**Background**

Our automation group serves several plants whose assembly lines are fed from plastic totes. People now carry these totes between low stations. We want a mobile robot with a tote rack that fetches and delivers them alone. Our own fitters will build it and alter it as lines change.

**Goals**

- Take a tote from a station, carry two totes, and set either down again.
- Tote: 780 x 300 mm over the rim, 290 mm high, 2.4 kg empty. The rim is 20 mm deep and stands out 22 mm at each end, with ribs beneath it 62 and 105 mm either side of the middle. Contents: up to 10 kg, centred up to 100 mm off the middle across the width.
- Stations: tops 200 to 600 mm high, at least 900 mm long, with the tote flush with the near edge. Keep a 30 mm gap between robot and station.
- One transfer in under 60 s, driving excluded.
- Drive at 1.5 m/s, and stop within 2 m on a dusty floor (friction 0.4).
- Work for 3 hours between charges.

**Constraints**

- While driving: at most 1,500 mm long, 1,000 mm wide and 2,200 mm high, cables included.
- At most 180 kg with two full totes.
- Stay upright at full reach, even if a tote is overfilled or snags.
- A hand caught while a tote is taken hold of or set down must feel less than 140 N.
- An emergency stop or power loss must not drop the load.
- Indoor use, IP20, floor uneven by up to 8 mm. No oil or grease may drip on the goods.
- Our chargers supply 24 V.
- 50 robots a year, assembled and serviced with hand tools.

**Design reasoning**

### What a full tote asks for

A full tote weighs 12.4 kg, or 122 N. With the robot 30 mm from the station, the tote's middle lies 180 mm beyond the robot's side. The worst case is that weight at full reach: it loads the lift guides, bends the columns and tries to tip the base. Driving adds a second case, braking on dust.

### A portal around the tote

The tote is 780 mm long and must move sideways. A single mast at one end would hold it 0.50 m off the guide: 122 × 0.50 = 61 N m, or 277 N on sliders 220 mm apart, before any reach. I put a column at each end, so this moment disappears.

The gantry is 1,020 mm over the column backs and stands on an 890 x 580 mm base. One tote rides on a rack at 500 mm, the other on a shelf at 1,005 mm. The shelf has posts on the near side only, so totes enter from the far side. Both totes stand 46 mm beyond the centre line.

Each column is two 30 x 30 profiles, 140 mm apart, with the guide rail between them. Half the moving weight (314 N, below) at 0.42 m gives at most 66 N m. A single profile, with a second moment of about 31,000 mm⁴, would lean up to 18 mm under that. Four tie plates make the pair act together.

### Reaching out without a telescope

A telescopic slide would retract inside the base, but it adds a second stage with its own play. The 1,000 mm width allows fixed rails. Each is 600 mm long: 484 mm of travel, a 110 mm carriage and two 3 mm pads. The rails and end blocks stand out to 571 mm from the centre line, 281 mm beyond the base.

The work stays 15 mm from the pads, so the gripper reaches 500 mm from the centre line; the station needs 470 mm.

### Fast screws that need brakes

Two lead screws, joined by a toothed belt in the top beam, keep both carriages level. A self-locking screw needs a small lead. At 4 mm it would turn at 25 rev/s for 100 mm/s, while a 1.22 m screw with an 11.4 mm core starts to whirl at about 15 rev/s. I choose an 18 mm lead, which turns at 5.6 rev/s.

Such a screw runs back under load, so both screws have spring-applied brakes. If the belt breaks, half of 314 N turns the right screw with 157 × 0.018 / 2π = 0.45 N m; its brake holds 1.3 N m. One encoder on the lift motor and one on the right screw show a difference of 1 mm, and both brakes close.

### Hooks instead of a squeeze

Holding the tote's ends by friction at 0.3 would take 122 / 0.6 = 203 N, above the hand limit. Two hooks go under the end rims instead. Three toes on each pass between the ribs and span 184 mm. Contents 100 mm off the middle put the whole weight 100 × 10 / 12.4 = 81 mm off, inside the toes' 92 mm.

The hooks are 3 mm stainless 304. Each carries 61 N about 55 mm beyond its glider's outer screw: 3.3 N m, or some 29 MPa in bending over the narrowest 77 mm.

A rocker under the bar centres the hooks. The actuator gives 200 N at 1.5 A; limited to 0.45 A it gives 60 N, or 120 N if one jaw alone is blocked.

The gripper hangs on two load cells and can rise 12 mm. Lowering ends within 6 mm once the cells lose 25 N, so a hand underneath meets only the weight.

### Wheels that grip without lifting the castors

Four castors carry the base, and two sprung 125 mm wheels drive it. The springs act 227 mm from the pivot and the axle 160 mm, so two 60 N springs give 2 × 60 × 227 / 160 = 170 N at a wheel. The drive's own weight brings that to about 215 N.

Stiffer springs would brake better but take weight off the castors. Doubling them removes another 340 N; with the castors swung inward that costs 340 × 0.165 = 56 N m. At full reach I first estimated 52 N m of reserve, or 91 N m with the ballast, and a snagged tote may take 50 N m of that, so the springs stay soft.

The pivot is 70 mm high, so braking changes the wheel load by 70 / 160 = 0.44 of the traction. On dust each wheel keeps 215 / (1 + 0.4 × 0.44) = 183 N. For a cautious 167 kg, ballast included, that gives at least 0.87 m/s² and a skid of at most 1.29 m. Response, scanner allowance and overhang bring it to 1.80 m.

### What each axis needs

- **Wheels:** 7 N m rated gives 112 N each. Rolling takes about 33 N in all.
- **Lift:** 314 N of weight, an estimated 192 N of slider friction and 16 N to accelerate make 522 N, or 550 N with an off-centre load. The drive is rated at 600 N and stops there; with only 50 N to spare, the friction must be tested. The screws need 550 × 0.018 / 2π = 1.6 N m before losses. At 60% efficiency and 3:1 the motor gives 0.9 N m at 1,000 rpm. It holds 4.5 N m at rest; what remains at speed must be tested.
- **Reach:** up to 66 N a side is estimated, against 200 N rated and 68 N allowed by the driver. At the pulley that is 0.84 N m, from a 1.9 N m motor through 5:1.

The guides have dry polymer liners on hard-anodised rails, and the lead nuts are dry polymer too. The ball bearings are shielded.

### Pieces for fifty robots a year

Most of the gantry is sawn 6063 profile, joined by laser-cut 5052 plates and slot nuts, so fitters can move things later. Parts that locate bearings are milled from 6061. The chassis is laser-cut steel whose tabs locate the walls for welding. A welded gantry would be stiffer but couldn't be altered with hand tools.

Moulds are kept for two shapes: the ABS cover, vacuum formed with 3° draft, and the TPU tread, moulded into twelve pockets in its hub. Jaws and gliders are printed in PA12. Motors, castors, scanners, screws, sliders and all controls but two circuit boards are bought.

### Supply and moving leads

A 24 V, 40 Ah battery slides out at the front. A converter on the gantry feeds the steppers 48 V; their logic stays on 24 V, so a stop loses no position. Moving leads go up behind the columns, through a cable chain each side, and along a duct under each reach rail. A smaller chain serves each arm. The leads beside the left column are tied to run within 65 mm of it, as a loop 230 mm out could snag.

### Building it and getting back in

The chassis comes first, with wheels, ballast, controls and deck, then side skirts, battery, end skirts and cover. Two deck rails are bolted down through four spacers, and the bottom frame on to them. Columns, rack and shelf follow, then lift screws, belt, beam, lift motor, reach axes and gripper.

For service, four M8 screws and one deck plug free the gantry. The base electronics lie under the cover, which comes off only after it, so this job needs a hoist. The base's three fuses that can blow are therefore in a side window, and its others reset.

### Verdicts and weak spots

The model that follows lacks a scanner at rail height and enough ballast, and both hold up its release.

- **Two totes, off-centre contents:** met. On rack and shelf the support reaches at least 117 mm either side of the tote's middle; the weight lies up to 81 mm off, or about 96 mm in a turn of 0.1 g.
- **Stations:** met. The lift's lowest stop puts a tote's foot at 134 mm. The station sensor looks down 12 mm beyond the tote's end, so a centred station must be over 804 mm long.
- **Transfer:** met by calculation. Out 3 s, down 8.2, grip 6.7, up 8.2, in 3 and release 6.7 make 36 s before ramps and checks, provided that friction leaves the lift under its 600 N stop and the reach under its 68 N limit.
- **Speed and stopping:** 1.5 m/s and 1.80 m, met by calculation; the skid is to be tested.
- **Three hours:** to be tested. 960 Wh over 192 W of logic and about 82 W of driving gives 3.5 h.
- **Envelope:** met, at about 1,160 x 895 x 1,971 mm.
- **Mass:** met on an estimate of 130 kg with empty totes and 150 kg full, ballast included. Even the 167 kg used for braking is under 180 kg.
- **Tipping:** not met yet, as the ballast must grow; then to be tested. The drives stop once raising takes over 600 N or a reach takes 68 N. Less 49 N of friction a side with centred contents, that still pulls on a rim 1.31 m up, on its way to the shelf, with 2 × 19 × 1.31 = 50 N m; a stop at 100 N would allow 2 × 51 × 1.31 = 134 N m. As 50 N m would use up nearly all of the 52 N m of reserve, a 10 kg steel bar hangs on the base's near side wall, 0.23 m from the centre line, and adds 98 × (0.23 + 0.165) = 39 N m. Against the reach, 91 N m in all would suffice while friction takes at least 34 N a side, which must be tested. A snag while raising can add 600 − 314 = 286 N at 0.335 m, or 96 N m without friction, so the lift's stop must be set from its measured friction. The reserve itself must be worked out again from the weights of all pieces: 114 kg without totes and ballast, less 430 N on the drive wheels, gives 688 × 0.165 = 114 N m. The full tote takes 41 N m and the gripper 20 N m, which leaves 53 N m before arms, carriages, rails and columns. These lie toward the station too and take far more than 1 N m, so the reserve is under 52 N m and the ballast must grow to make that up.
- **Hand force:** 122 N under the tote, 120 N at a jaw and 2 × 68 = 136 N from the reach drives, all to be tested.
- **Holding the load:** met by calculation while the belt is whole: 314 × 0.018 / 2π = 0.90 N m, under the 1.3 N m of the right screw's brake alone. If the belt breaks, the lift motor's brake must hold 0.45 / 3 = 0.15 N m; its torque is still to be specified.
- **Floor:** to be tested. The drive wheels follow it by 9.8 mm either way, but the four castors are unsprung, so one may lift. The lean must be taken off the tipping reserve; if too little is left, the ballast must grow further.
- **24 V, hand tools:** 24 V is met. Hand tools aren't enough for the base electronics, which need the hoist for the gantry: can each plant provide one?
- **No drips:** guides and lead nuts run dry; the bought actuator above the tote is to be tested.
- **IP20:** to be tested. The grip board would lie open on the gantry's tray, so it has a lid; the gaps above and below the board are 10 mm, too small for the 12.5 mm ball of the test.

One more weak spot needs a cure. The reach rails stand out at head height, where the scanners, about 200 mm above the floor, can't see what they may hit; routes and protective fields must allow for the overhang, and a safety scanner must be added at that height, its place still to be worked out. 
A reach drive could push 260 N, so the gantry moves only while the robot stands, and the drivers limit and stop each reach at 68 N, under 140 / 2 = 70 N a side. That is barely over the estimated 66 N, so the friction must be tested. There is a stop button on each side; the far one stands on a plate under the frame rail, low enough for a tote to pass over it to the rack.

design.py (build123d, millimetres) builds the pieces and their assembly, and ends with product, the parts list, where each made piece names the folder of its shop programs. Its other words: bodies: what moves as one, the first standing still; joins: how the copies of a body hold; joints: a tree, each at 0 in the pose drawn; stops: copies that meet at the end of a range; loops: pins that close a linkage; couples: gears, screws, belts and cables; rolls: how it runs on the floor; springs: their two ends; cables: drawn only; order: each copy with the way it comes from, and how far; show: about six seconds of the product at work; along: threaded on before the wire is fixed; bends: pressed aside as the other moves; carries: the load of its use; yearly: how many are made in a year; spec: the ratings, loads, sizes and flows of such a product; drives: what moves each axis; tools: tool points with their payload. Part 1 of 5:

FILE: design.py
"""Tote carrier: a self-driving base with a lifting and reaching gantry of slotted profile. The base's front is at -x."""

import math
from collections import defaultdict
from contextlib import contextmanager

from build123d import *


# Fasteners; those without a lock nut go in with medium thread locker
PITCH = {3: 0.5, 4: 0.7, 5: 0.8, 6: 1, 8: 1.25}
TAP_DRILL = {3: 2.5, 4: 3.3, 5: 4.2, 6: 5, 8: 6.8}
CLEAR = {3: 3.4, 4: 4.5, 5: 5.5, 6: 6.6, 8: 9}
CAP_HEAD = {3: (5.5, 2.5), 4: (7, 3), 5: (8.5, 4), 6: (10, 5), 8: (13, 6)}  # ISO 4762: head, key
BUTTON_HEAD = {3: (5.7, 1.65, 2), 4: (7.6, 2.2, 2.5), 5: (9.5, 2.75, 3), 6: (10.5, 3.3, 4), 8: (14, 4.4, 5)}  # ISO 7380: head, height, key
FLUSH_HEAD = (8.96, 2.48, 2.5)  # ISO 10642 M4: head, height, key
LOCK_NUT = {6: (10, 5.2, 7), 8: (13, 6.8, 9.2)}  # ISO 7040: flats, hexagon, whole height
WELD_NUT = {4: (9, 3.5, 6, 0.55), 5: (10, 4, 7, 0.6), 8: (14, 6.5, 10.5, 0.9)}  # DIN 929: flats, height, hole for the collar, collar
PANEL_NUT = {12: (17, 4), 22: (25, 3)}  # pitch 1: flats, height
HUB_KEY, HUB_KEY_L, HUB_KEY_SUNK, HUB_KEY_ROOM = 3, 16, 1.8, 1.4  # DIN 6885 key of the pulleys: its depth in the shaft and in the hub
FLAT, FLAT_L = 0.5, 13  # on the shaft ends that couplings drive
DEPTH = {4: 8, 5: 14, 6: 14, 8: 20}  # of blind threads
SINK_D, SINK = 9.5, 5.5  # counterbore for an M5 cap screw
LEAD_IN = 0.4

# Wheels
WHEEL_D, WHEEL_W, TREAD = 125, 32, 6
AXLE_X, AXLE_Z, TRACK = 38, WHEEL_D / 2, 445
HUB_D, HUB_BOSS_D, HUB_BOSS, HUB_DISH_D, HUB_DISH = WHEEL_D - 2 * TREAD, 24, 4.5, 92, 6
AXLE_D, KEY, KEY_L, KEYWAY, AXLE_WASHER, AXLE_STUD = 14, 5, 22, 9.3, (22, 3), 16  # DIN 6885 key
PEGS, PEG_D, PEG_DEPTH, PEG_POINT = 12, 8, 3, 2.4  # the tread fills these drilled pockets in the rim
CASTOR_X, CASTOR_Y, TRAIL, CASTOR_H = 305, 203, 38, 155
CASTOR_PLATE, CASTOR_BOLTS, RACE_D, RACE_H = (100, 85, 3), (80, 60), 64, 11

# Wheel suspension
PIVOT_X, PIVOT_Z, PIVOT_D, BUSH_D, ROCK = -122, 70, 12, 14, 3.5  # a long, low arm: traction changes the load on the wheel by only 0.44 of itself
CARRIER_T, CARRIER_IN, CARRIER_OUT, CARRIER_TOP, CARRIER_LOW = 4, 126, 200, 108, 34
CARRIER_WEB, CARRIER_NOSE, CARRIER_TAB, CARRIER_EDGE = (PIVOT_X + 22, 125), 16, 2, 138
PIVOT_BLOCK, PIVOT_SCREWS, PIN_WAY = (32, 63.3, CASTOR_H - PIVOT_Z + 14), 40, 18
SPRING_X, SPRING_Y, SPRING_D, SPRING_WIRE, SPRING_FREE, SPRING_COILS = 105, (152, 178), 24, 2, 82, 9
GUIDE_D, GUIDE_L, GUIDE_SLOT, BUMP = 17, 80, (17, 9), 14.5
WHEEL_GEAR_D, WHEEL_PILOT, WHEEL_PCD, WHEEL_RATIO = 60, 40, 52, 15

# Chassis
GROUND, STEEL, BEND_R = 50, 3, 3
MAIN_PLATE, MAIN_R = (857, 545, 4), 55
MAIN_Z = CASTOR_H + MAIN_PLATE[2]
PAN_ARM, PAN_SPINE, PAN_WINDOW, PAN_NOTCH = 180, 95, (-85, 132, 255), (PIVOT_X - CARRIER_NOSE - 4, CARRIER_IN - 8)
DECK, DECK_R, DECK_TOP = (760, 440, 3), 30, 349
WALL_H, WALL_LIP = DECK_TOP - DECK[2] - MAIN_Z, 22
SIDE_WALL, SIDE_WALL_AT, END_WALL, END_WALL_AT = 640, (22, 216), 340, {s: (s * 355, -s * 35) for s in (-1, 1)}
END_LIP, NUT_NOTCH = 190, (30, 16)  # the end wall's foot stands clear of a castor's nut
TAB, TAB_PLAY, TAB_IN = (24, 3), 0.3, 110  # tabs locate the walls in the main plate's slots, and are welded from below
WALL_WINDOW, WALL_WINDOW_Z, WALL_WINDOWS = (110, 66), 125, 3
WALL_PORT = (24, 90)  # cable port: diameter, height
BALLAST, BALLAST_Z, BALLAST_SCREWS = (425, 30, 100), 67, (150, 70)  # 10 kg outside the near side wall, over the scanners' plane; its screws pass between the windows
ANTENNA, ANTENNA_STUD, ANTENNA_Z = (46, 18), (12, 12), 120  # one outside each end wall, where only the plastic cover screens it
POST_X, POST_Y, POST_D = 335, 150, 25
SPACER_D, SPACER_FLANGE, SPACER_H, SPACER_STEP, COVER_HOLE = 20, 32, 8, 5.2, 22
RISER, RISER_D, RISER_ROOM, RISER_SCREWS = (-255, -160), 32, 36, [(0, -25), (0, 25)]  # the deck socket, which stands up through cover and tray
DECK_SOCKET, DECK_PLUG, PLUG_THREAD = (30, 47), (40, 24, 46), 10  # depth and height; diameter, height of the nut and whole height
PORT_D, GROMMET_LIP = 32, 2
WHEEL_PORTS, PANEL_PORT, BUTTON_PORT, BATTERY_PORT = [(AXLE_X, -105), (AXLE_X, 105)], (-170, 150), (320, 100), (-30, -95)
PLATE_PORTS, PLATE_WINDOW = [*WHEEL_PORTS, PANEL_PORT, BUTTON_PORT, BATTERY_PORT], (-220, 230, 172)  # window: middle, length, width
SERVICE_Z, SERVICE_WINDOW, PANEL_HOLE = 112, (-105, 138, 68), 25  # window in the far skirt: middle, width, height
ISOLATOR_X, ISOLATOR, ISOLATOR_SCREWS = -154, (40, 45), [(0, -26), (0, 26)]
CHARGER_X, CHARGER, CHARGER_SCREWS = -110, (24, 30), [(-12, -14), (12, 14)]
FUSE_X, FUSE_HOLDER, FUSE_LID, FUSE_SCREWS = -64, (44, 66, 30), (40, 40, 6), [(0, -27), (0, 27)]
BATTERY, BATTERY_PLAY = (360, 146, 100), 1.5  # it slides out at the front, on the floor pan
BATTERY_GRIP, BATTERY_Z = (20, 90, 24), GROUND + STEEL
BATTERY_SOCKET, SOCKET_BOSS, SOCKET_SCREWS = (20, 72, 32), (12, 44, 24), 58
POLE_D, POLE_REACH, POLES = 8, 16, [(-15, -4), (15, 4)]  # the socket's two pins, which enter sprung bushes in the battery
DOOR_SCREW_Y, DOOR_SCREW_Z, PAN_TONGUE = 85, (90, 140), (-50, 82)
STRAP_CHEEK, STRAP_T, FOAM, FOAM_FITTED = 40, 2, (36, 120, 6), 4
SCANNER_X, SCANNER_Y, SCANNER_Z, SCANNER_D, SCANNER_BACK, SCANNER_HEAD, SCANNER_H = 382, 227, 170, 80, 52, 52, 147
SCANNER_SCREWS, SCANNER_SCREW_Z = 60, (250, 300)
GUARD_Z, GUARD_T, GUARD_R, GUARD_FOOT = 232, 6, (43, 52), 44  # a hoop round each scanner, 2 behind the bumper's corner: radii, and its length on each wall
GUARD_HEEL, DRIVER_HOLE = 28, 7  # a driver reaches the screws of the lights and of a camera through it
CAMERA, CAMERA_AT, CAMERA_TOE, CAMERA_SCREWS = (90, 25, 25), (-388, 72), 15, 45
CAMERA_FOOT, CAMERA_EARS, CAMERA_BACK = (120, 26), 104, (64, 30)
FOOT_T, FOOT_W, SOCKET, SOCKET_PITCH = 2, 10, (10, 10, 5), 12  # fixing flange and sockets of the bought control units
BASE_UNITS = {  # length, width, height, places
    "Wheel controller": (130, 130, 30, [(30, 0)]),
    "Computer": (116, 112, 50, [(195, -105)]),
    "Router": (110, 74, 30, [(200, 125)]),
    "Safety controller": (185, 100, 110, [(228, 15)]),
    "Inertial sensor": (30, 30, 14, [(45, 170)]),
    "Contactor": (65, 46, 62, [(-180, -168), (-110, -112)]),
    "Precharge relay": (50, 26, 28, [(-70, -168)]),
    "Fuse block": (104, 56, 35, [(33, -165)]),
}
BOARD, BOARD_SCREWS, STANDOFF = (100, 70, 1.6), (90, 60), 10
LID_T, LID_SLOT = 2, 8  # the grip board's lid; its slots let the leads out
POWER_BOARD_AT = (-50, 155)
BOARD_PLUGS = {
    "Power board": {"supply": (-40, 0), "light data": (40, 0), **{name: (15 * k - 30, -26) for k, name in enumerate(("gantry", "wheels", "computer", "safety", "router"))},
                    **{f"{name} light": (18 * k - 27, 26) for k, name in enumerate(("left end", "right side", "left side", "right end"))}},
    "Grip board": {"supply": (-20, -26), "control": (20, -26), "motor": (0, 26)},
}

# Cover, skirt and lights
COVER, COVER_R, COVER_T, COVER_DRAFT = (880, 570), 58, 3, 3
COVER_LOW, SHOULDER, COVER_TOP, SHOULDER_IN, COVER_BLEND = 222, 322, 352, 24, 10
BUMPER_T, BUMPER_H = 5, 34
SKIRT, SKIRT_R, SKIRT_T, SKIRT_LOW, SKIRT_TOP = (864, 552), 58, 3, 58, 162
SKIRT_SEAM, ARCH_TOP, ARCH_R, SKIRT_SIDE, SKIRT_END = 350, 140, 65, 190, 100
SKIRT_SCREW_Z, SKIRT_SCREW_X, SKIRT_SCREW_Y = 66, (-160, -50, 160), (-65, 65)
SKIRT_STRIP, SKIRT_STRIP_X = (170, 14, 2), -90
BUTTON, BUTTON_D, BUTTON_Z, BUTTON_ROOM = (28, 6, 30), 22, 132, 30  # bezel, its height, depth behind it
BUTTON_Y = {"Reset button": 0, "Brake release": 55}  # both at the rear
LIGHT_H, LIGHT_T, SIDE_LIGHT, END_LIGHT = 34, 14, 680, 320  # they stay under the scanners' plane
SIDE_LIGHT_OFF, END_LIGHT_OFF = 36, {-1: 6, 1: 56}  # from the walls; the front one stands behind the cameras

# Slotted profile: 30 x 30 with 8 mm slots, and 20 x 40 with 6 mm slots
P, PROFILE_R, CORE, END_THREAD = 30, 2, 6.8, 24
SLOT_8 = (8.2, 2.1, 16.5, 4.6, 9)  # opening, lip, width, depth of the straight side, depth
SLOT_6 = (6.2, 1.6, 10.4, 3.8, 6.5)
VOID, VOID_AT, CROSS_D, BOLT_SINK = 3.4, 11.6, 8.5, (15, 9)
DECK_RAIL = (40, 20)
HAMMER_NUT = {6: (16, 7.8, 4.2, 1.8, 1.6), 5: (10, 5.8, 3.1, 1, 1.3)}  # length, width, thickness, bevel, neck
NUT_SPRING = (0.4, 2, 3.4)  # two leaves under the M6 nut: thickness, width, distance from the thread's axis
BAR_CAP, BAR_CAP_PEG = 3, (6.88, 8)  # its ribbed peg is drawn plain

# Frame; u is measured from the gantry's middle toward either column
GANTRY_X, HALF, FRAME_Y = 22, 510, 258
FRAME_Z = DECK_TOP + SPACER_H + DECK_RAIL[1]
COLUMN_Y, COLUMN_PITCH, BEAM_TOP = 80, 140, 1700
FRONT_Y, BACK_Y = COLUMN_Y - COLUMN_PITCH / 2, COLUMN_Y + COLUMN_PITCH / 2
RACK_TOP, RACK_LINK_U = 500, 185
SHELF_TOP, SHELF_U, SHELF_ARM, SHELF_BARS = 1005, 228, 399, (-64, 156)  # the bars lie under the edges of the tote's foot
GRIP_STRIP, BRACE_STRIP = (420, 26, 2), (26, 70, 2)  # rubber under each tote: it holds to 0.6 g, and the hardest stop is 0.2 g
STOWED_Y = 46  # both totes are set down here, and are carried 117 or more to each side; the worst load lies 92 off the middle, and 107 in a turn of 0.1 g
CUBE_BORE, CUBE_WALL = 15, 3.5
PLATE_T, PLATE_R = 4, 2
GUSSET, GUSSET_STEP = 120, 45
TIE, TIE_ROWS = (170, 60), 30
COLUMN_TIES, BEAM_TIES = [708 + 240 * k for k in range(4)], (-330, -110, 110, 330)
COLUMN_PLATE, FOOT_PLATE_H, FOOT_PLATE_AT = 280, 100, (100, 427)
HEAD_PLATE_H, HEAD_PLATE_Y = 60, {-1: 85, 1: 118}
FOOT_SLOTS = [(y, FRAME_Z + P / 2) for y in (-25, 80, 150, 210)]
FOOT_UPRIGHT_Z = (425, 460)
BRACKET, BRACKET_W, BRACKET_T, BRACKET_HOLE = 45, 28, 4, 28

# Guide rail and sliders: w across, h up from the rail's back
RAIL_W, RAIL_WEB, RAIL_TROUGH, RAIL_RIB, RAIL_NECK = 54, 4, 26, 9, 3.5
TRACK_W, TRACK_H, TRACK_D, RIB_W = 37, 9, 10, 20
SLIDER_L, SLIDER_H, SLIDER_W, SLIDER_SCREW_W, SLIDER_SCREWS, LINER_D = 30, 25, (30, 52), 45, 16, 12

# Belts: HTD 5M, 15 wide, on pulleys of 16 teeth
# Their round teeth are drawn with straight flanks
BELT_PITCH, BELT_W, BELT_BACK, BELT_LAND, BELT_TOOTH, TEETH = 5, 15, 1.2, 0.6, (3, 1.6, 1.9), 16
PITCH_R = TEETH * BELT_PITCH / (2 * math.pi)
PULLEY_OD, PULLEY_GROOVE = 24.32, (2.16, 3.25, 3.05, 1.48)  # groove: depth, mouth, bottom, corner radius
PULLEY_FACE, PULLEY_FLANGE, PULLEY_HUB = 17, (28, 1.5), (17, 8)
PULLEY_L = PULLEY_HUB[1] + PULLEY_FACE + 2 * PULLEY_FLANGE[1]
TENSIONER, TENSIONER_ECCENTRIC = (32, 17), (26, 8, 31)  # roller: diameter, width; its axle: diameter, throw, height
TENSIONER_BOLT = (32, 17)  # from the left lead screw

# Lift
LIFT_Z, SCREW_H, SCREW_D, LEAD, LIFT_RATIO = 1508, 18, 14, 18, 3  # the screws' core is 11.4, so the journals are whole
SCREW_U = HALF - SCREW_H
JOURNAL_D, FOOT_JOURNAL_D, SCREW_END_D, SCREW_TOP, BEARING_NUT = 10, 10.01, 8, 1728, (16, 6)
BLOCK, FOOT_BLOCK_Z, HEAD_BLOCK_Z, BLOCK_SCREWS = (80, 36, 24), 408, 1640, 60
LIFT_BEARING = (10, 26, 8, 15.1)  # 6000: bore, outside, width, inner ring
TOP_BEARING, TOP_SEAT, FOOT_FLOAT = (8, 19, 6, 11.5), 18.99, 2  # 698, above each pulley
STEADY, STEADY_ARCH = (1678, 1710), (40, 9)  # the block over the right pulley: foot and top; width and radius of its arch
SCREW_BRAKE, BRAKE_SCREWS, BRAKE_GRIP, BRAKE_HUB = (56, 20), 46, 13.5, (14, 24)  # on that block; hub and its disc
RETAINER, RETAINER_SCREWS = (46, 33, 2), [(-18, 11), (18, 11)]
BUFFER, BUFFER_AT = (16, 15), (27, 27)
LIFT_PLATE, LIFT_PLATE_DROP, LIFT_SLIDERS, REACH_BOLTS = (104, 250, 10), 25, 110, 35  # the plate's middle lies under the reach rail's
LIFT_PLATE_Z, SCREW_CHANNEL = LIFT_Z - LIFT_PLATE_DROP, (12, 2)
NUT_D, NUT_FLANGE, NUT_SCREWS, NUT_THREAD, NUT_BLOCK_H, NUT_BLOCK_SCREW_W = 22, (25, 10, 5), 30, 12, 24, 29
NUT_BLOCK = [(7, 5.2), (38, 28.5), (38, 39)]  # half of its outline
LIFT_PULLEY_Z = HEAD_BLOCK_Z + BLOCK[2] + PULLEY_HUB[1] + PULLEY_FLANGE[1] + PULLEY_FACE / 2
BRIDGE, BRIDGE_U, BRIDGE_SCREWS_U, BRIDGE_HOLE = (80, 170, 10), 479, (448, 468), 7
HOUSING_D, HOUSING_L, SPIGOT = 50, 52, (32, 2)
GEAR_PILOT, GEAR_PCD, GEAR_SHAFT, COUPLING, COUPLING_ROOM = (32, 3), 40, (12, 19), (25, 26), 27
LIFT_COUPLING_L, COUPLING_GRIP = 34, 10
PILOT_DEPTH, SPIGOT_R = GEAR_PILOT[1] + 0.5, SPIGOT[0] / 2 - 0.02
LIFT_MOTOR = dict(gear=62, flange=24, ring=33, side=86, adapter=42, stack=80, cap=30, holes=45)  # NEMA 34
LIFT_RAIL = HEAD_BLOCK_Z - FOOT_BLOCK_Z - BLOCK[2]
LIFT_UP = HEAD_BLOCK_Z - BUFFER[1] - LIFT_PLATE_Z - LIFT_PLATE[1] / 2
LIFT_DOWN = FOOT_BLOCK_Z + BLOCK[2] + BUFFER[1] - (LIFT_PLATE_Z - LIFT_PLATE[1] / 2 - NUT_BLOCK_H)

# Reach
REACH_U = HALF - SLIDER_H - LIFT_PLATE[2]
PULLEY_H, DRIVE_Y, REACH_CENTRES, REACH_RATIO = 19, -95, 645, 5
END_BLOCK, DRIVE_BLOCK_L, IDLER_BLOCK_L, WINDOW, WINDOW_R = (48, 94), 56, 34, (34, 24), 4.5
REACH_BEARING, BEARING_PROUD, SHAFT_ROOM, TIGHT_SEAT = (10, 22, 6, 13.8), 2, 18, 21.99  # 6900
SHAFT_D, SHAFT_HEAD, CLIP, CLIP_GROOVE = REACH_BEARING[0], (13, 2), (8, 16, 1), 1.1  # DIN 6799
END_COVER, END_COVER_SCREWS, END_CAP, END_CAP_SCREWS = (44, 88, 2), (32, 68), 14, 34
COUPLING_BLOCK, COUPLING_FLOOR, BLOCK_R, GEAR_BOLT_SINK = (58, 40), 5, 3, 8
REACH_MOTOR = dict(gear=52, flange=17, ring=32, side=56, adapter=31, stack=76, cap=24, holes=0)  # NEMA 23
REACH_RAIL = REACH_CENTRES - (DRIVE_BLOCK_L + IDLER_BLOCK_L) / 2
CARRIAGE, CARRIAGE_Y, REACH_SLIDERS, ARM_BOLTS, ARM_BOLTS_Y = (104, 110, 25), 200, 40, (56, 44), -20  # the bolts stand clear of the drop profile
CLAMP, CLAMP_SCREWS, CLAMP_SINK_D, CLAMP_SLOT, BELT_GROOVE, BELT_SQUEEZE = (38, 30, 12), (27, 40), 8, (5, 6), 17, 0.2
DRAW_SCREW, DRAW_SINK, DRAW_THREAD, CLAMP_KEY_D = (6, -6.5), 20, 14, 10
PAD, PAD_W = (10, 3), 37  # stop pads
ARM, ARM_AHEAD, DROP = (380, 150, 6), 40, 160
ARM_U = REACH_U - SLIDER_H - CARRIAGE[2]
FLOAT, DROP_GAP = 12, 2  # the gripper hangs on two load cells, and can rise so far along the arms
DROP_U = ARM_U - ARM[2] - DROP_GAP - P / 2
CELL, CELL_HOLE, CELL_SCREWS, CELL_SINK = (32, 36, 16), 15, 24, 7.5
HANGER_D, HANGER_FLANGE = 12, (19, 2)
SPOOL_D, SPOOL_NECK, SPOOL_L, SPOOL_Z = 13, (7.9, 1, 5), 6.5, (1440, 1528)  # two on each arm guide the drop profile by its slot; neck: diameter, from, to
REACH_IN = DRIVE_Y + DRIVE_BLOCK_L / 2 + PAD[1] + CARRIAGE[1] / 2 - CARRIAGE_Y
REACH_OUT = REACH_IN + REACH_RAIL - CARRIAGE[1] - 2 * PAD[1]
SWITCH, SENSOR_Z, TOTE_SENSOR_U = (28, 16, 10), 1470, 120
SWITCH_SPACER, SWITCH_X, SWITCH_THREAD = (6.4, 12, 8), 17.5, 9  # the reach switches see the carriage 11 before the pads, and it passes 3 under them
OUTER_SWITCH_L, OUTER_SWITCH_Y, REACH_MARGIN = 38, 8, 15  # the work stays so far from the pads
DUCT, DUCT_T, DUCT_Z, DUCT_Y = (25, 28, 14), 2, 1412, (-140, 175)  # it carries the leads under the reach rail: width, web and lip; the web's ends
DUCT_SCREW_Z, DUCT_TIES, TIE_SLOT = 20, (-130, -60, 10, 155), (7, 3)
LIFT_SWITCH_Z = [DUCT_Z + 2 * DUCT_T + LIFT_DOWN + SWITCH[1] / 2, LIFT_Z + LIFT_UP + (RAIL_W - SWITCH[1]) / 2]  # they see the backs of the duct and of the reach rail 8 before the buffers
SADDLE, SADDLE_WINDOW, SADDLE_Z = (32, 12, 21), (26, 10, 13), (660, 880)
LIFT_CHAIN_D, LIFT_CHAIN_R, LIFT_CHAIN_Z = 22, 48, (970, 1468)  # a cable chain behind each column; the heights of its two brackets
CHAIN_BRACKET, BRACKET_CHEEK, BRACKET_SCREWS, BRACKET_WAY = (32, 56, 4), (3, 20, 26), 20, 16  # the leads run so high above its back
CHAIN_U, CHAIN_TOP, CHAIN_LOW, CHAIN_LOOP, CHAIN_FOOT_Y = 408, 1644, 1592, 150, -82
SMALL_BRACKET, SMALL_CHEEK, SMALL_SCREWS, SMALL_WAY, CHAIN_SEAT = (18, 30, 2), (2, 12, 12), 10, 8, 13
CHAIN_POST, CHAIN_POST_SCREWS, CHAIN_FOOT, CHAIN_FOOT_SCREWS = (36, 8), (22, 63), (30, 8), (14, 1560)

# Gripper and totes
BAR, BAR_Y, BAR_Z = 880, 240, 1360
JAW, JAW_U, JAW_PLAY, JAW_STROKE = (60, 50, 21), 237, 0.3, 50  # open, a jaw stays 25 from the corner bracket
EYE_U, EYE_Z, EYE, CLEVIS, SPANNER_ROOM = 202, 42, (18, 10), (30, 24), 12
HOOK_T, HOOK_R, HOOK_W, HOOK_NECK, HOOK_DROP, HOOK_U, TOE_U = 3, 4, 184, 60, 16.5, 394, 378
HOOK_NOTCH = (32, 30)  # for a rib of the tote, each side of the middle toe: width, height
JAW_SCREWS, TAP_SCREW, TAP_PILOT = (40, 40), (3.5, 13), 2.7
GLIDER, GLIDER_U, GLIDER_SCREWS = 40, 322, 24
TAIL, ROCKER_R, ROCKER_W, ROCKER_PIN, ROCKER_SLEEVE, PRESS = (24, 47), 40, 20, (4, 8), (12, 18, 10), 0.03  # centring linkage
TOTE, TOTE_MOUTH, TOTE_FOOT, TOTE_WALL, TOTE_LIP, TOTE_R = (780, 300, 290), (736, 278), (700, 250), 3, 20, 22
TOTE_RIBS, TOTE_RECESS, TOTE_HANDLE, TOTE_SIDE_RIB = (-105, -62, 62, 105), (100, 16), (80, 26), (322, 4)
TOTE_X, HELD_RIM = GANTRY_X, 1311

# Controls on the frame
TRAY, TRAY_AT = (810, 218, 4), (-50, -116.5)
TRAY_SCREWS = [(x * (POST_X - DECK_RAIL[1] / 2), y) for x in (-1, 1) for y in (-210, -25)]
TRAY_UNITS = {  # length, width, height, places
    "Converter": (76, 170, 55, [(268, -120)]),
    "Motion controller": (92, 64, 45, [(62, -186)]),
    "Stepper driver": (118, 74, 34, [(60, -62), (-95, -62), (-240, -62)]),
    "Stop station base": (72, 72, 50, [(-48, -155)]),
}
STOP_LID, STOP_ARCH, STOP_HEAD = 36, (60, 16), (40, 19, 30, 14)
FAR_STOP, STOP_PLATE = (-18, 190), (130, 104)  # the second stop station stands on a plate under the far frame rail, lower than a tote on the rack
STOP_PLATE_Y, STOP_PLATE_SLOTS = FRAME_Y - STOP_PLATE[1] / 2, [(FAR_STOP[0] + i * 55, FRAME_Y - P / 2) for i in (-1, 1)]
GRIP_BOARD_AT = (-150, -166)
JUNCTION_BOX, JUNCTION_U, GLAND = (150, 100, 90), -405, (16, 8)

X, Y, UP, DOWN = Vector(1, 0, 0), Vector(0, 1, 0), Vector(0, 0, 1), Vector(0, 0, -1)
STAND = (Align.CENTER, Align.CENTER, Align.MIN)
HANG = (Align.CENTER, Align.CENTER, Align.MAX)


def grid(a, b, z=0):
    """The four corners of a by b."""
    return [(i * a / 2, j * b / 2, z) for i in (-1, 1) for j in (-1, 1)]


def circle(d, z=0, start=45):
    """Four points on a bolt circle."""
    return [(d / 2 * math.cos(math.radians(start + 90 * k)), d / 2 * math.sin(math.radians(start + 90 * k)), z) for k in range(4)]


def drill(d, depth, points, way=DOWN):
    with Locations(*[Plane(Vector(p), z_dir=way) for p in points]):
        Cylinder(d / 2, depth, align=STAND, mode=Mode.SUBTRACT)


def tap(d, depth, points, way=DOWN):
    """Blind threads, drilled three pitches deeper."""
    drill(d, depth, points, way)
    drill(TAP_DRILL[d], depth + 3 * PITCH[d], points, way)


def seat(d, depth, points, way=DOWN):
    """Fitting bores with a lead-in."""
    drill(d, depth, points, way)
    with Locations(*[Plane(Vector(p), z_dir=way) for p in points]):
        Cone(d / 2 + LEAD_IN, d / 2, LEAD_IN, align=STAND, mode=Mode.SUBTRACT)


def disc(d, z0, z1, mode=Mode.ADD):
    with Locations((0, 0, z0)):
        Cylinder(d / 2, z1 - z0, align=STAND, mode=mode)


def slab(x0, x1, y0, y1, z0, z1, mode=Mode.ADD):
    with Locations(((x0 + x1) / 2, (y0 + y1) / 2, (z0 + z1) / 2)):
        Box(abs(x1 - x0), abs(y1 - y0), abs(z1 - z0), mode=mode)


def turned(outline):
    """A round piece from its half section (radius, z)."""
    with BuildPart() as piece:
        with BuildSketch(Plane.XZ):
            Polygon(*outline, align=None)
        revolve(axis=Axis.Z)
    return piece.part


def strip(points, t, r, plane):
    """The section of a bent sheet, from the corners of its middle line."""
    with BuildSketch(plane) as section:
        with BuildLine():
            FilletPolyline(*points, radius=r + t / 2)
        trace(line_width=t)
    return section.sketch


# ---- Standard parts

def make_cap_screw(d, length):
    head, key = CAP_HEAD[d]
    with BuildPart() as screw:
        add(turned([(0, -length), (0.4 * d, -length), (d / 2, 0.1 * d - length), (d / 2, 0), (head / 2, 0), (head / 2, 0.9 * d), (head / 2 - 0.1 * d, d), (0, d)]))
        with BuildSketch(Plane.XY.offset(d)):
            RegularPolygon(key / 2, 6, major_radius=False)
        extrude(amount=-0.55 * d, mode=Mode.SUBTRACT)
    return screw.part


def make_button_screw(d, length):
    head, high, key = BUTTON_HEAD[d]
    with BuildPart() as screw:
        add(turned([(0, -length), (d / 2, -length), (d / 2, 0), (head / 2, 0), (head / 2, 0.25 * high), (0.39 * head, 0.7 * high), (0.65 * key, high), (0, high)]))
        with BuildSketch(Plane.XY.offset(high)):
            RegularPolygon(key / 2, 6, major_radius=False)
        extrude(amount=-0.6 * high, mode=Mode.SUBTRACT)
    return screw.part


def make_flush_screw(length):
    head, high, key = FLUSH_HEAD
    with BuildPart() as screw:
        add(turned([(0, -length), (2, -length), (2, -high), (head / 2, 0), (0, 0)]))
        with BuildSketch():
            RegularPolygon(key / 2, 6, major_radius=False)
        extrude(amount=-0.6 * high, mode=Mode.SUBTRACT)
    return screw.part


def make_set_screw(d, length):
    with BuildPart() as screw:
        add(turned([(0, -length), (0.38 * d, -length), (d / 2, 0.12 * d - length), (d / 2, 0), (0, 0)]))
        with BuildSketch():
            RegularPolygon(d / 4, 6, major_radius=False)
        extrude(amount=-length / 3, mode=Mode.SUBTRACT)
    return screw.part


def make_tapping_screw():
    d, length = TAP_SCREW
    with BuildPart() as screw:
        add(turned([(0, -length), (d / 2, d / 2 - length), (d / 2, 0), (d, 0), (d, 1.4), (0.6 * d, 2.6), (0, 2.6)]))
        with Locations((0, 0, 2.6)), PolarLocations(0, 2, angular_range=180):
            Box(d, 0.8, 3, mode=Mode.SUBTRACT)
    return screw.part


def make_lock_nut(d):
    flats, hexagon, high = LOCK_NUT[d]
    with BuildPart() as nut:
        with BuildSketch():
            RegularPolygon(flats / 2, 6, major_radius=False)
        extrude(amount=hexagon)
        disc(0.92 * flats, hexagon, high)
        disc(d, 0, high, Mode.SUBTRACT)
    return nut.part


def make_plain_nut(d, flats, high):
    with BuildPart() as nut:
        with BuildSketch():
            RegularPolygon(flats / 2, 6, major_radius=False)
            Circle(d / 2, mode=Mode.SUBTRACT)
        extrude(amount=high)
    return nut.part


def make_weld_nut(d):
    """Its collar centres it in the sheet."""
    flats, high, hole, collar = WELD_NUT[d]
    with BuildPart() as nut:
        add(make_plain_nut(d, flats, high))
        disc(hole - 0.05, -collar, 0)
        disc(d, -collar, 0, Mode.SUBTRACT)
    return nut.part


def make_hammer_nut(d):
    """Its shoulders bear under the slot's lips at z = 0; the slot runs along x."""
    length, width, thick, bevel, neck = HAMMER_NUT[d]
    with BuildPart() as nut:
        with BuildSketch(Plane.YZ):
            Polygon((-length / 2, 0), (-length / 2, bevel - thick), (bevel - length / 2, -thick), (length / 2 - bevel, -thick), (length / 2, bevel - thick), (length / 2, 0), align=None)
        extrude(amount=width / 2, both=True)
        with BuildSketch() as plan:
            Rectangle(width, length)
            fillet([v for v in plan.vertices() if v.X * v.Y > 0], 0.45 * width)
        extrude(amount=-thick, mode=Mode.INTERSECT)
        with BuildSketch() as top:
            Rectangle(width, width)
            fillet([v for v in top.vertices() if v.X * v.Y > 0], 0.45 * width)
        extrude(amount=neck)
        disc(d - 0.01 * (d > width), -thick, neck, Mode.SUBTRACT)
        if d == 6:  # the leaves press on the slot's floor, and keep the nut where it is put
            with Locations((0, 0, -thick)), GridLocations(2 * NUT_SPRING[2], 0, 2, 1):
                Box(*NUT_SPRING[:2], SLOT_8[4] - SLOT_8[1] - thick, align=HANG)
    return nut.part


def make_ring(inside, outside, high):
    with BuildPart() as ring:
        disc(outside, 0, high)
        disc(inside, 0, high, Mode.SUBTRACT)
    return ring.part


RACEWAY = 0.6  # depth


def make_inner_ring(bearing):
    bore, _, wide, outside = bearing
    r, middle = outside / 2, wide / 2
    return turned([(bore / 2, 0), (r, 0), (r, middle - 1.5), (r - RACEWAY, middle - 1), (r - RACEWAY, middle + 1), (r, middle + 1.5), (r, wide), (bore / 2, wide)])


def make_outer_ring(bearing):
    """With shields, which stand back from the ring's faces, and balls that run in the inner ring."""  # the balls are drawn as one rib
    _, outside, wide, inner = bearing
    r, ring, middle = inner / 2 + 0.03, outside / 2 - 2, wide / 2
    balls = [(r, middle + 1.5), (r - RACEWAY, middle + 1), (r - RACEWAY, middle - 1), (r, middle - 1.5)]
    return turned([(r, 0.3), (ring, 0.3), (ring, 0), (outside / 2, 0), (outside / 2, wide), (ring, wide), (ring, wide - 0.3), (r, wide - 0.3), *balls])


def make_e_clip():
    groove, outside, thick = CLIP
    with BuildPart() as clip:
        with BuildSketch():
            Circle(outside / 2)
            Circle(groove / 2, mode=Mode.SUBTRACT)
            Rectangle(outside, 0.82 * groove, align=(Align.MIN, Align.CENTER), mode=Mode.SUBTRACT)
        extrude(amount=thick)
    return clip.part


def make_dowel():
    with BuildPart() as pin:
        disc(ROCKER_PIN[0], 0, ROCKER_PIN[1])
        chamfer(pin.edges().filter_by(GeomType.CIRCLE), LEAD_IN)
    return pin.part


def make_hub_key():
    """As it lies in a shaft of 10, on the side +x."""
    with BuildPart() as key:
        with BuildSketch(Plane.YZ.offset(SHAFT_D / 2 - HUB_KEY_SUNK)):
            SlotOverall(HUB_KEY_L, HUB_KEY, rotation=90)
        extrude(amount=HUB_KEY)
    return key.part


def keyed_bore(z0, z1):
    disc(SHAFT_D, z0, z1, Mode.SUBTRACT)
    slab(0, SHAFT_D / 2 + HUB_KEY_ROOM, -HUB_KEY / 2, HUB_KEY / 2, z0, z1, Mode.SUBTRACT)


def key_and_flat(key_z, end_d, end_z):
    """Cuts the pulley's keyway in a shaft, and the coupling's flat on its end."""
    with Locations((0, 0, key_z)):
        add(make_hub_key(), mode=Mode.SUBTRACT)
    slab(end_d / 2 - FLAT, end_d, -end_d, end_d, end_z - FLAT_L, end_z, Mode.SUBTRACT)


def make_lift_pulley():
    """It stands on its hub."""
    (deep, mouth, bottom, corner), (flange, thick), hub = PULLEY_GROOVE, PULLEY_FLANGE, PULLEY_HUB[1]
    with BuildSketch() as groove:
        Polygon((0.3, mouth / 2), (-deep, bottom / 2), (-deep, -bottom / 2), (0.3, -mouth / 2), align=None)
        fillet(groove.vertices().sort_by(Axis.X)[:2], corner)
    with BuildPart() as pulley:
        with BuildSketch(Plane.XY.offset(hub + thick)):
            Circle(PULLEY_OD / 2)
            with PolarLocations(PULLEY_OD / 2, TEETH):
                add(groove.sketch, mode=Mode.SUBTRACT)
        extrude(amount=PULLEY_FACE)
        for z in (hub, PULLEY_L - thick):
            disc(flange, z, z + thick)
        disc(PULLEY_HUB[0], 0, hub)
        keyed_bore(0, PULLEY_L)
    return pulley.part


def make_standoff():
    """Female above, with an M3 stud below."""
    with BuildPart() as post:
        with BuildSketch():
            RegularPolygon(2.75, 6, major_radius=False)
        extrude(amount=STANDOFF)
        disc(3, -6, 0)
        drill(3, 7, [(0, 0, STANDOFF)])
    return post.part


def make_grommet(d, panel):
    """Its groove runs from z = 0 down."""
    t, hole = GROMMET_LIP, d / 2
    r, f = hole - 4, hole + d / 16
    return turned([(r, t), (hole, t), (f, t / 3), (f, 0), (hole, 0), (hole, -panel), (f, -panel), (f, -panel - t / 3), (hole, -panel - t), (r, -panel - t)])


def make_panel_unit(d, deep, screws, thread, nose):
    """A switch or socket whose flange lies behind the panel's face z = 0."""
    with BuildPart() as unit:
        disc(d, -deep, 0)
        with BuildSketch():
            SlotCenterPoint((0, 0), screws[1], 3 * thread)
        extrude(amount=-7)
        disc(PANEL_HOLE - 1, 0, STEEL)
        disc(PANEL_HOLE - 7, STEEL - nose, STEEL, Mode.SUBTRACT)
        drill(thread, 7, screws)
    return unit.part


def make_isolator():
    with BuildPart() as case:
        add(make_panel_unit(*ISOLATOR, ISOLATOR_SCREWS, 4, 10))
        disc(PANEL_HOLE + 0.2, -7, -3.9, Mode.SUBTRACT)
    return case.part


def make_isolator_knob():
    with BuildPart() as knob:
        disc(PANEL_HOLE, -6.9, -4)
        disc(PANEL_HOLE - 7.1, -4, STEEL + 0.5)
        disc(PANEL_HOLE - 1, STEEL + 0.5, 7)
        slab(-3, 3, -11, 11, 7, 17)
        fillet(knob.edges().group_by(Axis.Z)[-1], 2)
    return knob.part


def make_button():
    """Its bezel lies on the panel's face z = 0."""  # it is drawn without its stroke
    bezel, high, deep = BUTTON
    r = BUTTON_D / 2
    return turned([(0, -deep), (r, -deep), (r, 0), (bezel / 2, 0), (bezel / 2, high - 2), (bezel / 2 - 2, high), (r - 1, high), (r - 1, high - 1), (0, high - 1)])


def make_brake_release():
    with BuildPart() as case:
        add(make_button())
        disc(BUTTON_D - 8, -4, BUTTON[1], Mode.SUBTRACT)
        disc(BUTTON_D - 4, -7, -4, Mode.SUBTRACT)
    return case.part


def make_release_knob():
    with BuildPart() as knob:
        disc(BUTTON_D - 4.2, -6.9, -4.1)
        disc(BUTTON_D - 8.1, -4.1, BUTTON[1] + 0.1)
        disc(BUTTON_D - 2, BUTTON[1] + 0.1, BUTTON[1] + 3)
        slab(-3, 3, -9, 9, BUTTON[1] + 3, BUTTON[1] + 12)
        fillet(knob.edges().group_by(Axis.Z)[-1], 2)
    return knob.part


def make_fuse_holder():
    """It lies behind the panel's face z = 0, and its lid looks through the panel."""  # the lid and the fuses are drawn as one with it
    with BuildPart() as holder:
        with BuildSketch():
            RectangleRounded(*FUSE_HOLDER[:2], 4)
        extrude(amount=-FUSE_HOLDER[2])
        with BuildSketch():
            RectangleRounded(*FUSE_LID[:2], 4)
        extrude(amount=FUSE_LID[2])
        drill(4, 7, FUSE_SCREWS)
    return holder.part


def make_antenna():
    with BuildPart() as antenna:
        disc(ANTENNA[0], 0, ANTENNA[1])
        fillet(antenna.edges().group_by(Axis.Z)[-1], 8)
        disc(ANTENNA_STUD[0], -ANTENNA_STUD[1], 0)
    return antenna.part


def make_deck_socket():
    """Its flange lies under the deck, at z = 0."""
    with BuildPart() as socket:
        disc(RISER_D, -DECK_SOCKET[0], DECK_SOCKET[1])
        with BuildSketch():
            SlotCenterPoint((0, 0), RISER_SCREWS[1], 12)
            Circle(RISER_D / 2 + 4)
        extrude(amount=-8)
        drill(4, 8, RISER_SCREWS)
    return socket.part


def make_deck_plug():
    """Its nut screws on the socket, whose top lies at z = 0."""
    (d, nut, high), r, low = DECK_PLUG, RISER_D / 2, -PLUG_THREAD
    return turned([(0, 0), (r, 0), (r, low), (d / 2, low), (d / 2, low + nut), (r, low + nut), (r, low + high - 2), (r - 2, low + high), (0, low + high)])


def make_cable_saddle():
    """Its screw passes the origin, and the cables run along y."""
    (wide, long, high), (gap, deep, middle) = SADDLE, SADDLE_WINDOW
    with BuildPart() as saddle:
        slab(-wide / 2, wide / 2, 8, 8 + long, 0, high)
        fillet(saddle.edges().filter_by(Axis.Y).group_by(Axis.Z)[-1], 4)
        slab(-8, 8, -8, 8, 0, PLATE_T)
        slab(-gap / 2, gap / 2, 8, 8 + long, middle - deep / 2, middle + deep / 2, Mode.SUBTRACT)
        drill(CLEAR[6], PLATE_T, [(0, 0, PLATE_T)])
    return saddle.part


def chain_end(size, cheek, apart, hole):
    """The end link of a cable chain, which leaves it toward +y. The leads are tied to the comb at its other end."""
    (wide, long, thick), teeth = size, size[0] // 8
    with BuildPart() as bracket:
        Box(*size, align=STAND)
        with Locations((0, (long - cheek[1]) / 2)), GridLocations(wide - cheek[0], 0, 2, 1):
            Box(*cheek, align=STAND)
        with Locations((0, -long / 2)), GridLocations(wide / teeth, 0, teeth - 1, 1):
            Box(3, long / 4, thick, align=STAND, mode=Mode.SUBTRACT)
        drill(hole, thick, [(0, i * apart / 2, 0) for i in (-1, 1)], UP)
    return bracket.part


def make_chain_bracket():
    return chain_end(CHAIN_BRACKET, BRACKET_CHEEK, BRACKET_SCREWS, CLEAR[6])


def make_small_chain_bracket():
    return chain_end(SMALL_BRACKET, SMALL_CHEEK, SMALL_SCREWS, 4)


def make_control_unit(length, width, high, fins=0):
    """A bought unit in its case, with a fixing flange at each end and a row of keyed sockets on top."""
    with BuildPart() as unit:
        with BuildSketch():
            RectangleRounded(length, width, 4)
        extrude(amount=high)
        chamfer(unit.edges().group_by(Axis.Z)[-1], 1.5)
        slab(-length / 2 - FOOT_W, length / 2 + FOOT_W, -width / 2 + 4, width / 2 - 4, 0, FOOT_T)
        drill(CLEAR[4], FOOT_T, [(x, y, FOOT_T) for x, y, _ in unit_screws(length, width)])
        with Locations(*[(x, y, high) for x, y in unit_sockets(length, width)]):
            Box(*SOCKET, align=HANG, mode=Mode.SUBTRACT)
        if fins:
            with Locations((0, -8, high)), GridLocations(8, 0, fins, 1):
                Box(4, width - 30, 12, mode=Mode.SUBTRACT)
    return unit.part


def unit_sockets(length, width):
    count = length // (SOCKET_PITCH + 1)
    return [((k - (count - 1) / 2) * SOCKET_PITCH, width / 2 - 9) for k in range(count)]


def unit_screws(length, width):
    return [(i * (length / 2 + FOOT_W / 2), i * (width / 2 - 11), 0) for i in (-1, 1)]


def board_blank():
    with BuildPart() as board:
        with BuildSketch():
            Rectangle(*BOARD[:2])
            with Locations(*grid(*BOARD_SCREWS)):
                Circle(1.6, mode=Mode.SUBTRACT)
        extrude(amount=BOARD[2])
    return board.part


def make_power_board():
    return board_blank()


def make_grip_board():
    return board_blank()


def make_board_lid():
    """It stands so near the board that no finger passes."""
    with BuildPart() as lid:
        add(flat_plate(*BOARD[:2], LID_T, {CLEAR[3]: grid(*BOARD_SCREWS)}))
        for x, y in BOARD_PLUGS["Grip board"].values():
            slab(x - LID_SLOT / 2, x + LID_SLOT / 2, math.copysign(21, y), math.copysign(BOARD[1] / 2 + 1, y), 0, LID_T, Mode.SUBTRACT)
    return lid.part


# ---- Base

PAN_X, PAN_Y = SKIRT[0] / 2 - SKIRT_T, SKIRT[1] / 2 - SKIRT_T
CASTORS = grid(2 * CASTOR_X, 2 * CASTOR_Y)
POSTS = grid(2 * POST_X, 2 * POST_Y)
CARRIER_MID = (CARRIER_IN + CARRIER_OUT) / 2
CASTOR_SCREWS = [(x + a, y + b) for x, y, _ in CASTORS for a, b, _ in grid(*CASTOR_BOLTS)]
PAN_FRONT = STEEL - PAN_X  # the battery's door lies on it
BATTERY_X, BATTERY_BACK = PAN_FRONT + FOAM_FITTED + BATTERY[0] / 2, PAN_FRONT + FOAM_FITTED + BATTERY[0]
BATTERY_WAY, SOCKET_Z = BATTERY[1] / 2 + BATTERY_PLAY, BATTERY_Z + BATTERY[2] / 2
DOOR_SCREWS = [(i * DOOR_SCREW_Y, z) for i in (-1, 1) for z in DOOR_SCREW_Z]
END_SCREW_Y = {-1: (-DOOR_SCREW_Y, DOOR_SCREW_Y), 1: SKIRT_SCREW_Y}


def camera_place(s):
    """At the foot of the bracket's upright; the camera looks along its own -y."""
    return Pos(CAMERA_AT[0], s * CAMERA_AT[1], MAIN_Z) * Rot(0, 0, -90 - s * CAMERA_TOE)


def side_wall_place(s):
    """At the middle of the outer face's foot; the wall looks along its own -y."""
    return Pos(-s * SIDE_WALL_AT[0], s * SIDE_WALL_AT[1], MAIN_Z) * Rot(0, 0, 90 + 90 * s)


def end_wall_place(s):
    return Pos(*END_WALL_AT[s], MAIN_Z) * Rot(0, 0, 90 * s)


def scanner_place(s):
    return Pos(s * SCANNER_X, s * SCANNER_Y, SCANNER_Z) * Rot(0, 0, 45 + 90 * s)


def scanner_plate_place(s):
    """At the middle of its back's foot."""
    return scanner_place(s) * Pos(0, SCANNER_BACK + STEEL, MAIN_Z - SCANNER_Z) * Rot(90, 0, 0)


def panel_place(x):
    """On the inner face of the floor pan's far side, looking out."""
    return Pos(x, PAN_Y - STEEL, SERVICE_Z) * Rot(-90, 0, 0)


def lip_screws(length):
    return [(i * (length / 2 - 30), WALL_LIP - 8, WALL_H) for i in (-1, 1)]


def wall_tabs(length):
    return [i * (length / 2 - TAB_IN) for i in (-1, 1)]


def tab_slots():
    """The middle of each tab's slot in the main plate's plan."""
    slots = []
    for s in (-1, 1):
        slots += [wall * Pos(x, STEEL / 2, -MAIN_Z) for wall, length in ((side_wall_place(s), SIDE_WALL), (end_wall_place(s), END_WALL)) for x in wall_tabs(length)]
        slots.append(scanner_place(s) * Pos(0, SCANNER_BACK + STEEL / 2, -SCANNER_Z))
    return slots


def lights(s):
    """Name, length, wall and distance from it."""
    return [("Side light", SIDE_LIGHT, side_wall_place(s), SIDE_LIGHT_OFF), ("End light", END_LIGHT, end_wall_place(s), END_LIGHT_OFF[s])]


def light_screws(length, off=0):
    return [(i * (length / 2 - 8), -off - LIGHT_T / 2, 0) for i in (-1, 1)]


def moved(place, points):
    return [(place * Pos(*p)).position for p in points]


def deck_screws():
    return [p for s in (-1, 1) for p in moved(side_wall_place(s), lip_screws(SIDE_WALL)) + moved(end_wall_place(s), lip_screws(END_LIP))]


def socket_screws():
    return moved(Pos(*RISER, DECK_TOP - DECK[2]), RISER_SCREWS)


def camera_foot_screws():
    return [(i * CAMERA_EARS / 2, -CAMERA_FOOT[1] / 2 - 2, 0) for i in (-1, 1)]


def suspension_screws(s):
    return [(PIVOT_X, s * (CARRIER_MID + i * PIVOT_SCREWS / 2), 0) for i in (-1, 1)] + [(SPRING_X, s * y, 0) for y in SPRING_Y]


def main_plate_threads():
    """Tapped holes by size."""
    units = [(x + a, y + b) for l, w, _, spots in BASE_UNITS.values() for x, y in spots for a, b, _ in unit_screws(l, w)]
    cameras = [(p.X, p.Y) for s in (-1, 1) for p in moved(camera_place(s), camera_foot_screws())]
    bars = [(p.X, p.Y) for s in (-1, 1) for _, length, wall, off in lights(s) for p in moved(wall, light_screws(length, off))]
    return {3: [(POWER_BOARD_AT[0] + a, POWER_BOARD_AT[1] + b) for a, b, _ in grid(*BOARD_SCREWS)], 4: units + cameras + bars}


def make_main_plate():
    with BuildPart() as plate:
        with BuildSketch():
            RectangleRounded(*MAIN_PLATE[:2], MAIN_R)
            with Locations((PLATE_WINDOW[0], 0)):
                RectangleRounded(*PLATE_WINDOW[1:], 20, mode=Mode.SUBTRACT)
            with Locations(*tab_slots()):
                Rectangle(TAB[0] + TAB_PLAY, STEEL + TAB_PLAY, mode=Mode.SUBTRACT)
            with Locations(*CASTOR_SCREWS):
                Circle(WELD_NUT[8][2] / 2, mode=Mode.SUBTRACT)
            with Locations(*POSTS):
                Circle(CLEAR[8] / 2, mode=Mode.SUBTRACT)
            with Locations(*suspension_screws(-1), *suspension_screws(1)):
                Circle(CLEAR[6] / 2, mode=Mode.SUBTRACT)
            with Locations(*PLATE_PORTS):
                Circle(PORT_D / 2, mode=Mode.SUBTRACT)
            for d, points in main_plate_threads().items():
                with Locations(*points):
                    Circle(d / 2, mode=Mode.SUBTRACT)
        extrude(amount=MAIN_PLATE[2])
    return plate.part

def make_floor_pan():
    """A cross that passes between the castors, folded up at its four ends. The front end is open for the battery."""
    high, t = CASTOR_H - GROUND, STEEL
    with BuildPart() as pan:
        for plane, near, far, wide in ((Plane.XZ, PAN_FRONT, PAN_X, PAN_SPINE), (Plane.YZ, -PAN_Y, PAN_Y, PAN_ARM)):
            extrude(strip([(near + t / 2, high), (near + t / 2, t / 2), (far - t / 2, t / 2), (far - t / 2, high)], t, BEND_R, plane), amount=wide, both=True)
        slab(*PAN_WINDOW[:2], -PAN_WINDOW[2], PAN_WINDOW[2], 0, t, Mode.SUBTRACT)
        slab(PAN_WINDOW[0], PAN_TONGUE[0], -PAN_TONGUE[1], PAN_TONGUE[1], 0, t)
        slab(PAN_FRONT, PAN_FRONT + 2 * t + BEND_R, -BATTERY_WAY, BATTERY_WAY, 0, high, Mode.SUBTRACT)
        drill(WELD_NUT[4][2], t, [(PAN_FRONT, y, z - GROUND) for y, z in DOOR_SCREWS], X)
        drill(BUTTON_D + 0.5, t, [(PAN_X, y, BUTTON_Z - GROUND) for y in BUTTON_Y.values()], -X)
        for s, end in ((-1, PAN_FRONT), (1, PAN_X)):
            slab(PAN_NOTCH[0], PAN_WINDOW[0], s * PAN_NOTCH[1], s * PAN_WINDOW[2], 0, t, Mode.SUBTRACT)
            drill(WELD_NUT[5][2], t, [(x, s * PAN_Y, SKIRT_SCREW_Z - GROUND) for x in SKIRT_SCREW_X], -s * Y)
            drill(WELD_NUT[5][2], t, [(end, y, SKIRT_SCREW_Z - GROUND) for y in END_SCREW_Y[s]], -s * X)
            drill(PIN_WAY, t, [(PIVOT_X, s * PAN_Y, PIVOT_Z - GROUND)], -s * Y)  # the pivot pin comes out here, and the wheel drive drops
        for x, d, points in ((ISOLATOR_X, 4, ISOLATOR_SCREWS), (CHARGER_X, 3, CHARGER_SCREWS), (FUSE_X, 4, FUSE_SCREWS)):
            drill(CLEAR[d], t, moved(Pos(0, 0, -GROUND) * panel_place(x), points), Y)
        drill(PANEL_HOLE, t, [(x, PAN_Y, SERVICE_Z - GROUND) for x in (ISOLATOR_X, CHARGER_X)], -Y)
        with BuildSketch(Plane.XZ.offset(-PAN_Y)), Locations((FUSE_X, SERVICE_Z - GROUND)):
            RectangleRounded(FUSE_LID[0] + 1, FUSE_LID[1] + 1, 4)
        extrude(amount=t, mode=Mode.SUBTRACT)
    return pan.part


def wall_ports(length):
    return [(i * (length / 2 - 70), 0, WALL_PORT[1]) for i in (-1, 1)]


def chassis_wall(length, lip):
    t = STEEL
    with BuildPart() as wall:
        extrude(strip([(t / 2, 0), (t / 2, WALL_H - t / 2), (WALL_LIP, WALL_H - t / 2)], t, BEND_R, Plane.YZ), amount=lip / 2, both=True)
        slab(-length / 2, length / 2, 0, t, 0, WALL_H - t - BEND_R)
        for x in wall_tabs(length):
            slab(x - TAB[0] / 2, x + TAB[0] / 2, 0, t, -TAB[1], 0)
        drill(WELD_NUT[4][2], t, lip_screws(lip))
        drill(WALL_PORT[0], t, wall_ports(length), Y)
    return wall.part


def ballast_screws():
    """On the side wall's outer face."""
    return [(x, 0, BALLAST_Z + BALLAST[2] / 2 + z) for x, z, _ in grid(*BALLAST_SCREWS)]


def make_ballast():
    """A length of flat bar. Its back lies on the side wall, at y = 0."""
    long, thick, high = BALLAST
    with BuildPart() as bar:
        slab(-long / 2, long / 2, -thick, 0, 0, high)
        tap(8, DEPTH[8], [(x, 0, z - BALLAST_Z) for x, _, z in ballast_screws()], -Y)
    return bar.part


def make_side_wall():
    with BuildPart() as wall:
        add(chassis_wall(SIDE_WALL, SIDE_WALL))
        drill(CLEAR[8], STEEL, ballast_screws(), Y)
        with BuildSketch(Plane.XZ):
            with Locations((0, WALL_WINDOW_Z)), GridLocations(WALL_WINDOW[0] + 40, 0, WALL_WINDOWS, 1):
                RectangleRounded(*WALL_WINDOW, 20)
            with Locations(((GUARD_FOOT - SIDE_WALL) / 2, GUARD_Z + GUARD_T / 2 - MAIN_Z)):
                Rectangle(TAB[0] + TAB_PLAY, GUARD_T + TAB_PLAY)
        extrude(amount=-STEEL, mode=Mode.SUBTRACT)
    return wall.part


def make_end_wall():
    with BuildPart() as wall:
        add(chassis_wall(END_WALL, END_LIP))
        drill(ANTENNA_STUD[0] + 0.5, STEEL, [(0, 0, ANTENNA_Z)], Y)
        with BuildSketch(Plane.XZ), Locations((CASTOR_BOLTS[1] / 2 - CASTOR_Y - END_WALL_AT[1][1], 0)):
            RectangleRounded(NUT_NOTCH[0], 2 * NUT_NOTCH[1], 5)
        extrude(amount=-STEEL, mode=Mode.SUBTRACT)
    return wall.part


def scanner_screws():
    return [(i * SCANNER_SCREWS / 2, z - MAIN_Z) for i in (-1, 1) for z in SCANNER_SCREW_Z]


def make_scanner_plate():
    """Its screw holes are slots, so that the scanner can be levelled."""
    with BuildPart() as plate:
        with BuildSketch():
            Rectangle(SCANNER_D, SCANNER_Z + SCANNER_H - MAIN_Z, align=(Align.CENTER, Align.MIN))
            Rectangle(*TAB, align=(Align.CENTER, Align.MAX))
            with Locations(*scanner_screws()):
                SlotCenterToCenter(3, CLEAR[5], rotation=90, mode=Mode.SUBTRACT)
            with Locations((0, sum(SCANNER_SCREW_Z) / 2 - MAIN_Z)):
                Circle(WALL_PORT[0] / 2, mode=Mode.SUBTRACT)
        extrude(amount=STEEL)
    return plate.part


def make_scanner_guard():
    """It leads a knock on the bumper's corner past the scanner, into the side wall and the end wall. The rear scanner's axis is its origin."""
    (inner, outer), slant = GUARD_R, math.sqrt(2)
    side, side_end = SIDE_WALL_AT[1] - SCANNER_Y, SIDE_WALL / 2 - SIDE_WALL_AT[0] - SCANNER_X
    end, end_end = END_WALL_AT[1][0] - SCANNER_X, END_WALL_AT[1][1] + END_WALL / 2 - SCANNER_Y
    heels = (side_end - GUARD_FOOT, side), (end, end_end - GUARD_FOOT)
    rows = [moved(wall, light_screws(length, off)) for _, length, wall, off in lights(-1)] + [moved(camera_place(-1), camera_foot_screws())]
    covered = [min(row, key=lambda p: p.X + p.Y) for row in rows]  # the screws that lie under the front one
    with BuildPart() as guard:
        with BuildSketch() as plan:
            Polygon(heels[1], (end + GUARD_HEEL, heels[1][1]), (outer, -outer), (outer, outer), (-outer, outer), (heels[0][0], side + GUARD_HEEL), heels[0], (end, side), align=None)
            fillet(plan.vertices().group_by(Axis.X)[-1].sort_by(Axis.Y)[-1], outer)
            SlotCenterPoint((-outer * slant, -outer * slant), (0, 0), 2 * inner, mode=Mode.SUBTRACT)
            with Locations((side_end - GUARD_FOOT / 2, side)):
                Rectangle(*TAB, align=(Align.CENTER, Align.MAX))
        extrude(amount=GUARD_T)
        drill(DRIVER_HOLE, GUARD_T, [(-SCANNER_X - p.X, -SCANNER_Y - p.Y) for p in covered], UP)
    return guard.part


DECK_SINK = 9


def make_deck_plate():
    with BuildPart() as deck:
        with BuildSketch():
            RectangleRounded(*DECK[:2], DECK_R)
            with Locations(*POSTS):
                Circle(CLEAR[8] / 2, mode=Mode.SUBTRACT)
            with Locations(RISER):
                Circle(RISER_D / 2 + 0.25, mode=Mode.SUBTRACT)
        extrude(amount=DECK[2])
        with Locations(*[(p.X, p.Y, DECK[2]) for p in deck_screws() + socket_screws()]):
            CounterSinkHole(CLEAR[4] / 2, DECK_SINK / 2, counter_sink_angle=90)
    return deck.part


def make_deck_post():
    with BuildPart() as post:
        disc(POST_D, 0, WALL_H)
        chamfer(post.edges().filter_by(GeomType.CIRCLE), 2 * LEAD_IN)
        tap(8, DEPTH[8], [(0, 0, WALL_H)])
        tap(8, DEPTH[8], [(0, 0, 0)], UP)
    return post.part


def make_deck_spacer():
    """It carries the gantry past the cover. Its flange clears even the full 4.75 of the sheet that the cover is formed from."""
    r, step = CLEAR[8] / 2, SPACER_STEP
    return turned([(r, 0), (SPACER_D / 2 - LEAD_IN, 0), (SPACER_D / 2, LEAD_IN), (SPACER_D / 2, step), (SPACER_FLANGE / 2, step), (SPACER_FLANGE / 2, SPACER_H), (r, SPACER_H)])


def make_battery():
    """It has a grip in its front, and its contacts in a recess in its back."""
    (long, wide, high), (deep, across, tall) = BATTERY, BATTERY_SOCKET
    with BuildPart() as pack:
        with BuildSketch():
            RectangleRounded(long, wide, 8)
        extrude(amount=high)
        with Locations((-long / 2, 0, high - BATTERY_GRIP[2])):
            Box(*BATTERY_GRIP, align=(Align.MIN, Align.CENTER, Align.CENTER), mode=Mode.SUBTRACT)
        with Locations((long / 2, 0, high / 2)):
            Box(deep + BATTERY_PLAY, across + 2 * BATTERY_PLAY, tall + 2 * BATTERY_PLAY, align=(Align.MAX, Align.CENTER, Align.CENTER), mode=Mode.SUBTRACT)
        drill(POLE_D, POLE_REACH + BATTERY_PLAY, [(long / 2 - deep, y, high / 2 + z) for y, z in POLES], -X)
    return pack.part


SOCKET_HOLES = [(0, i * SOCKET_SCREWS / 2, 0) for i in (-1, 1)]
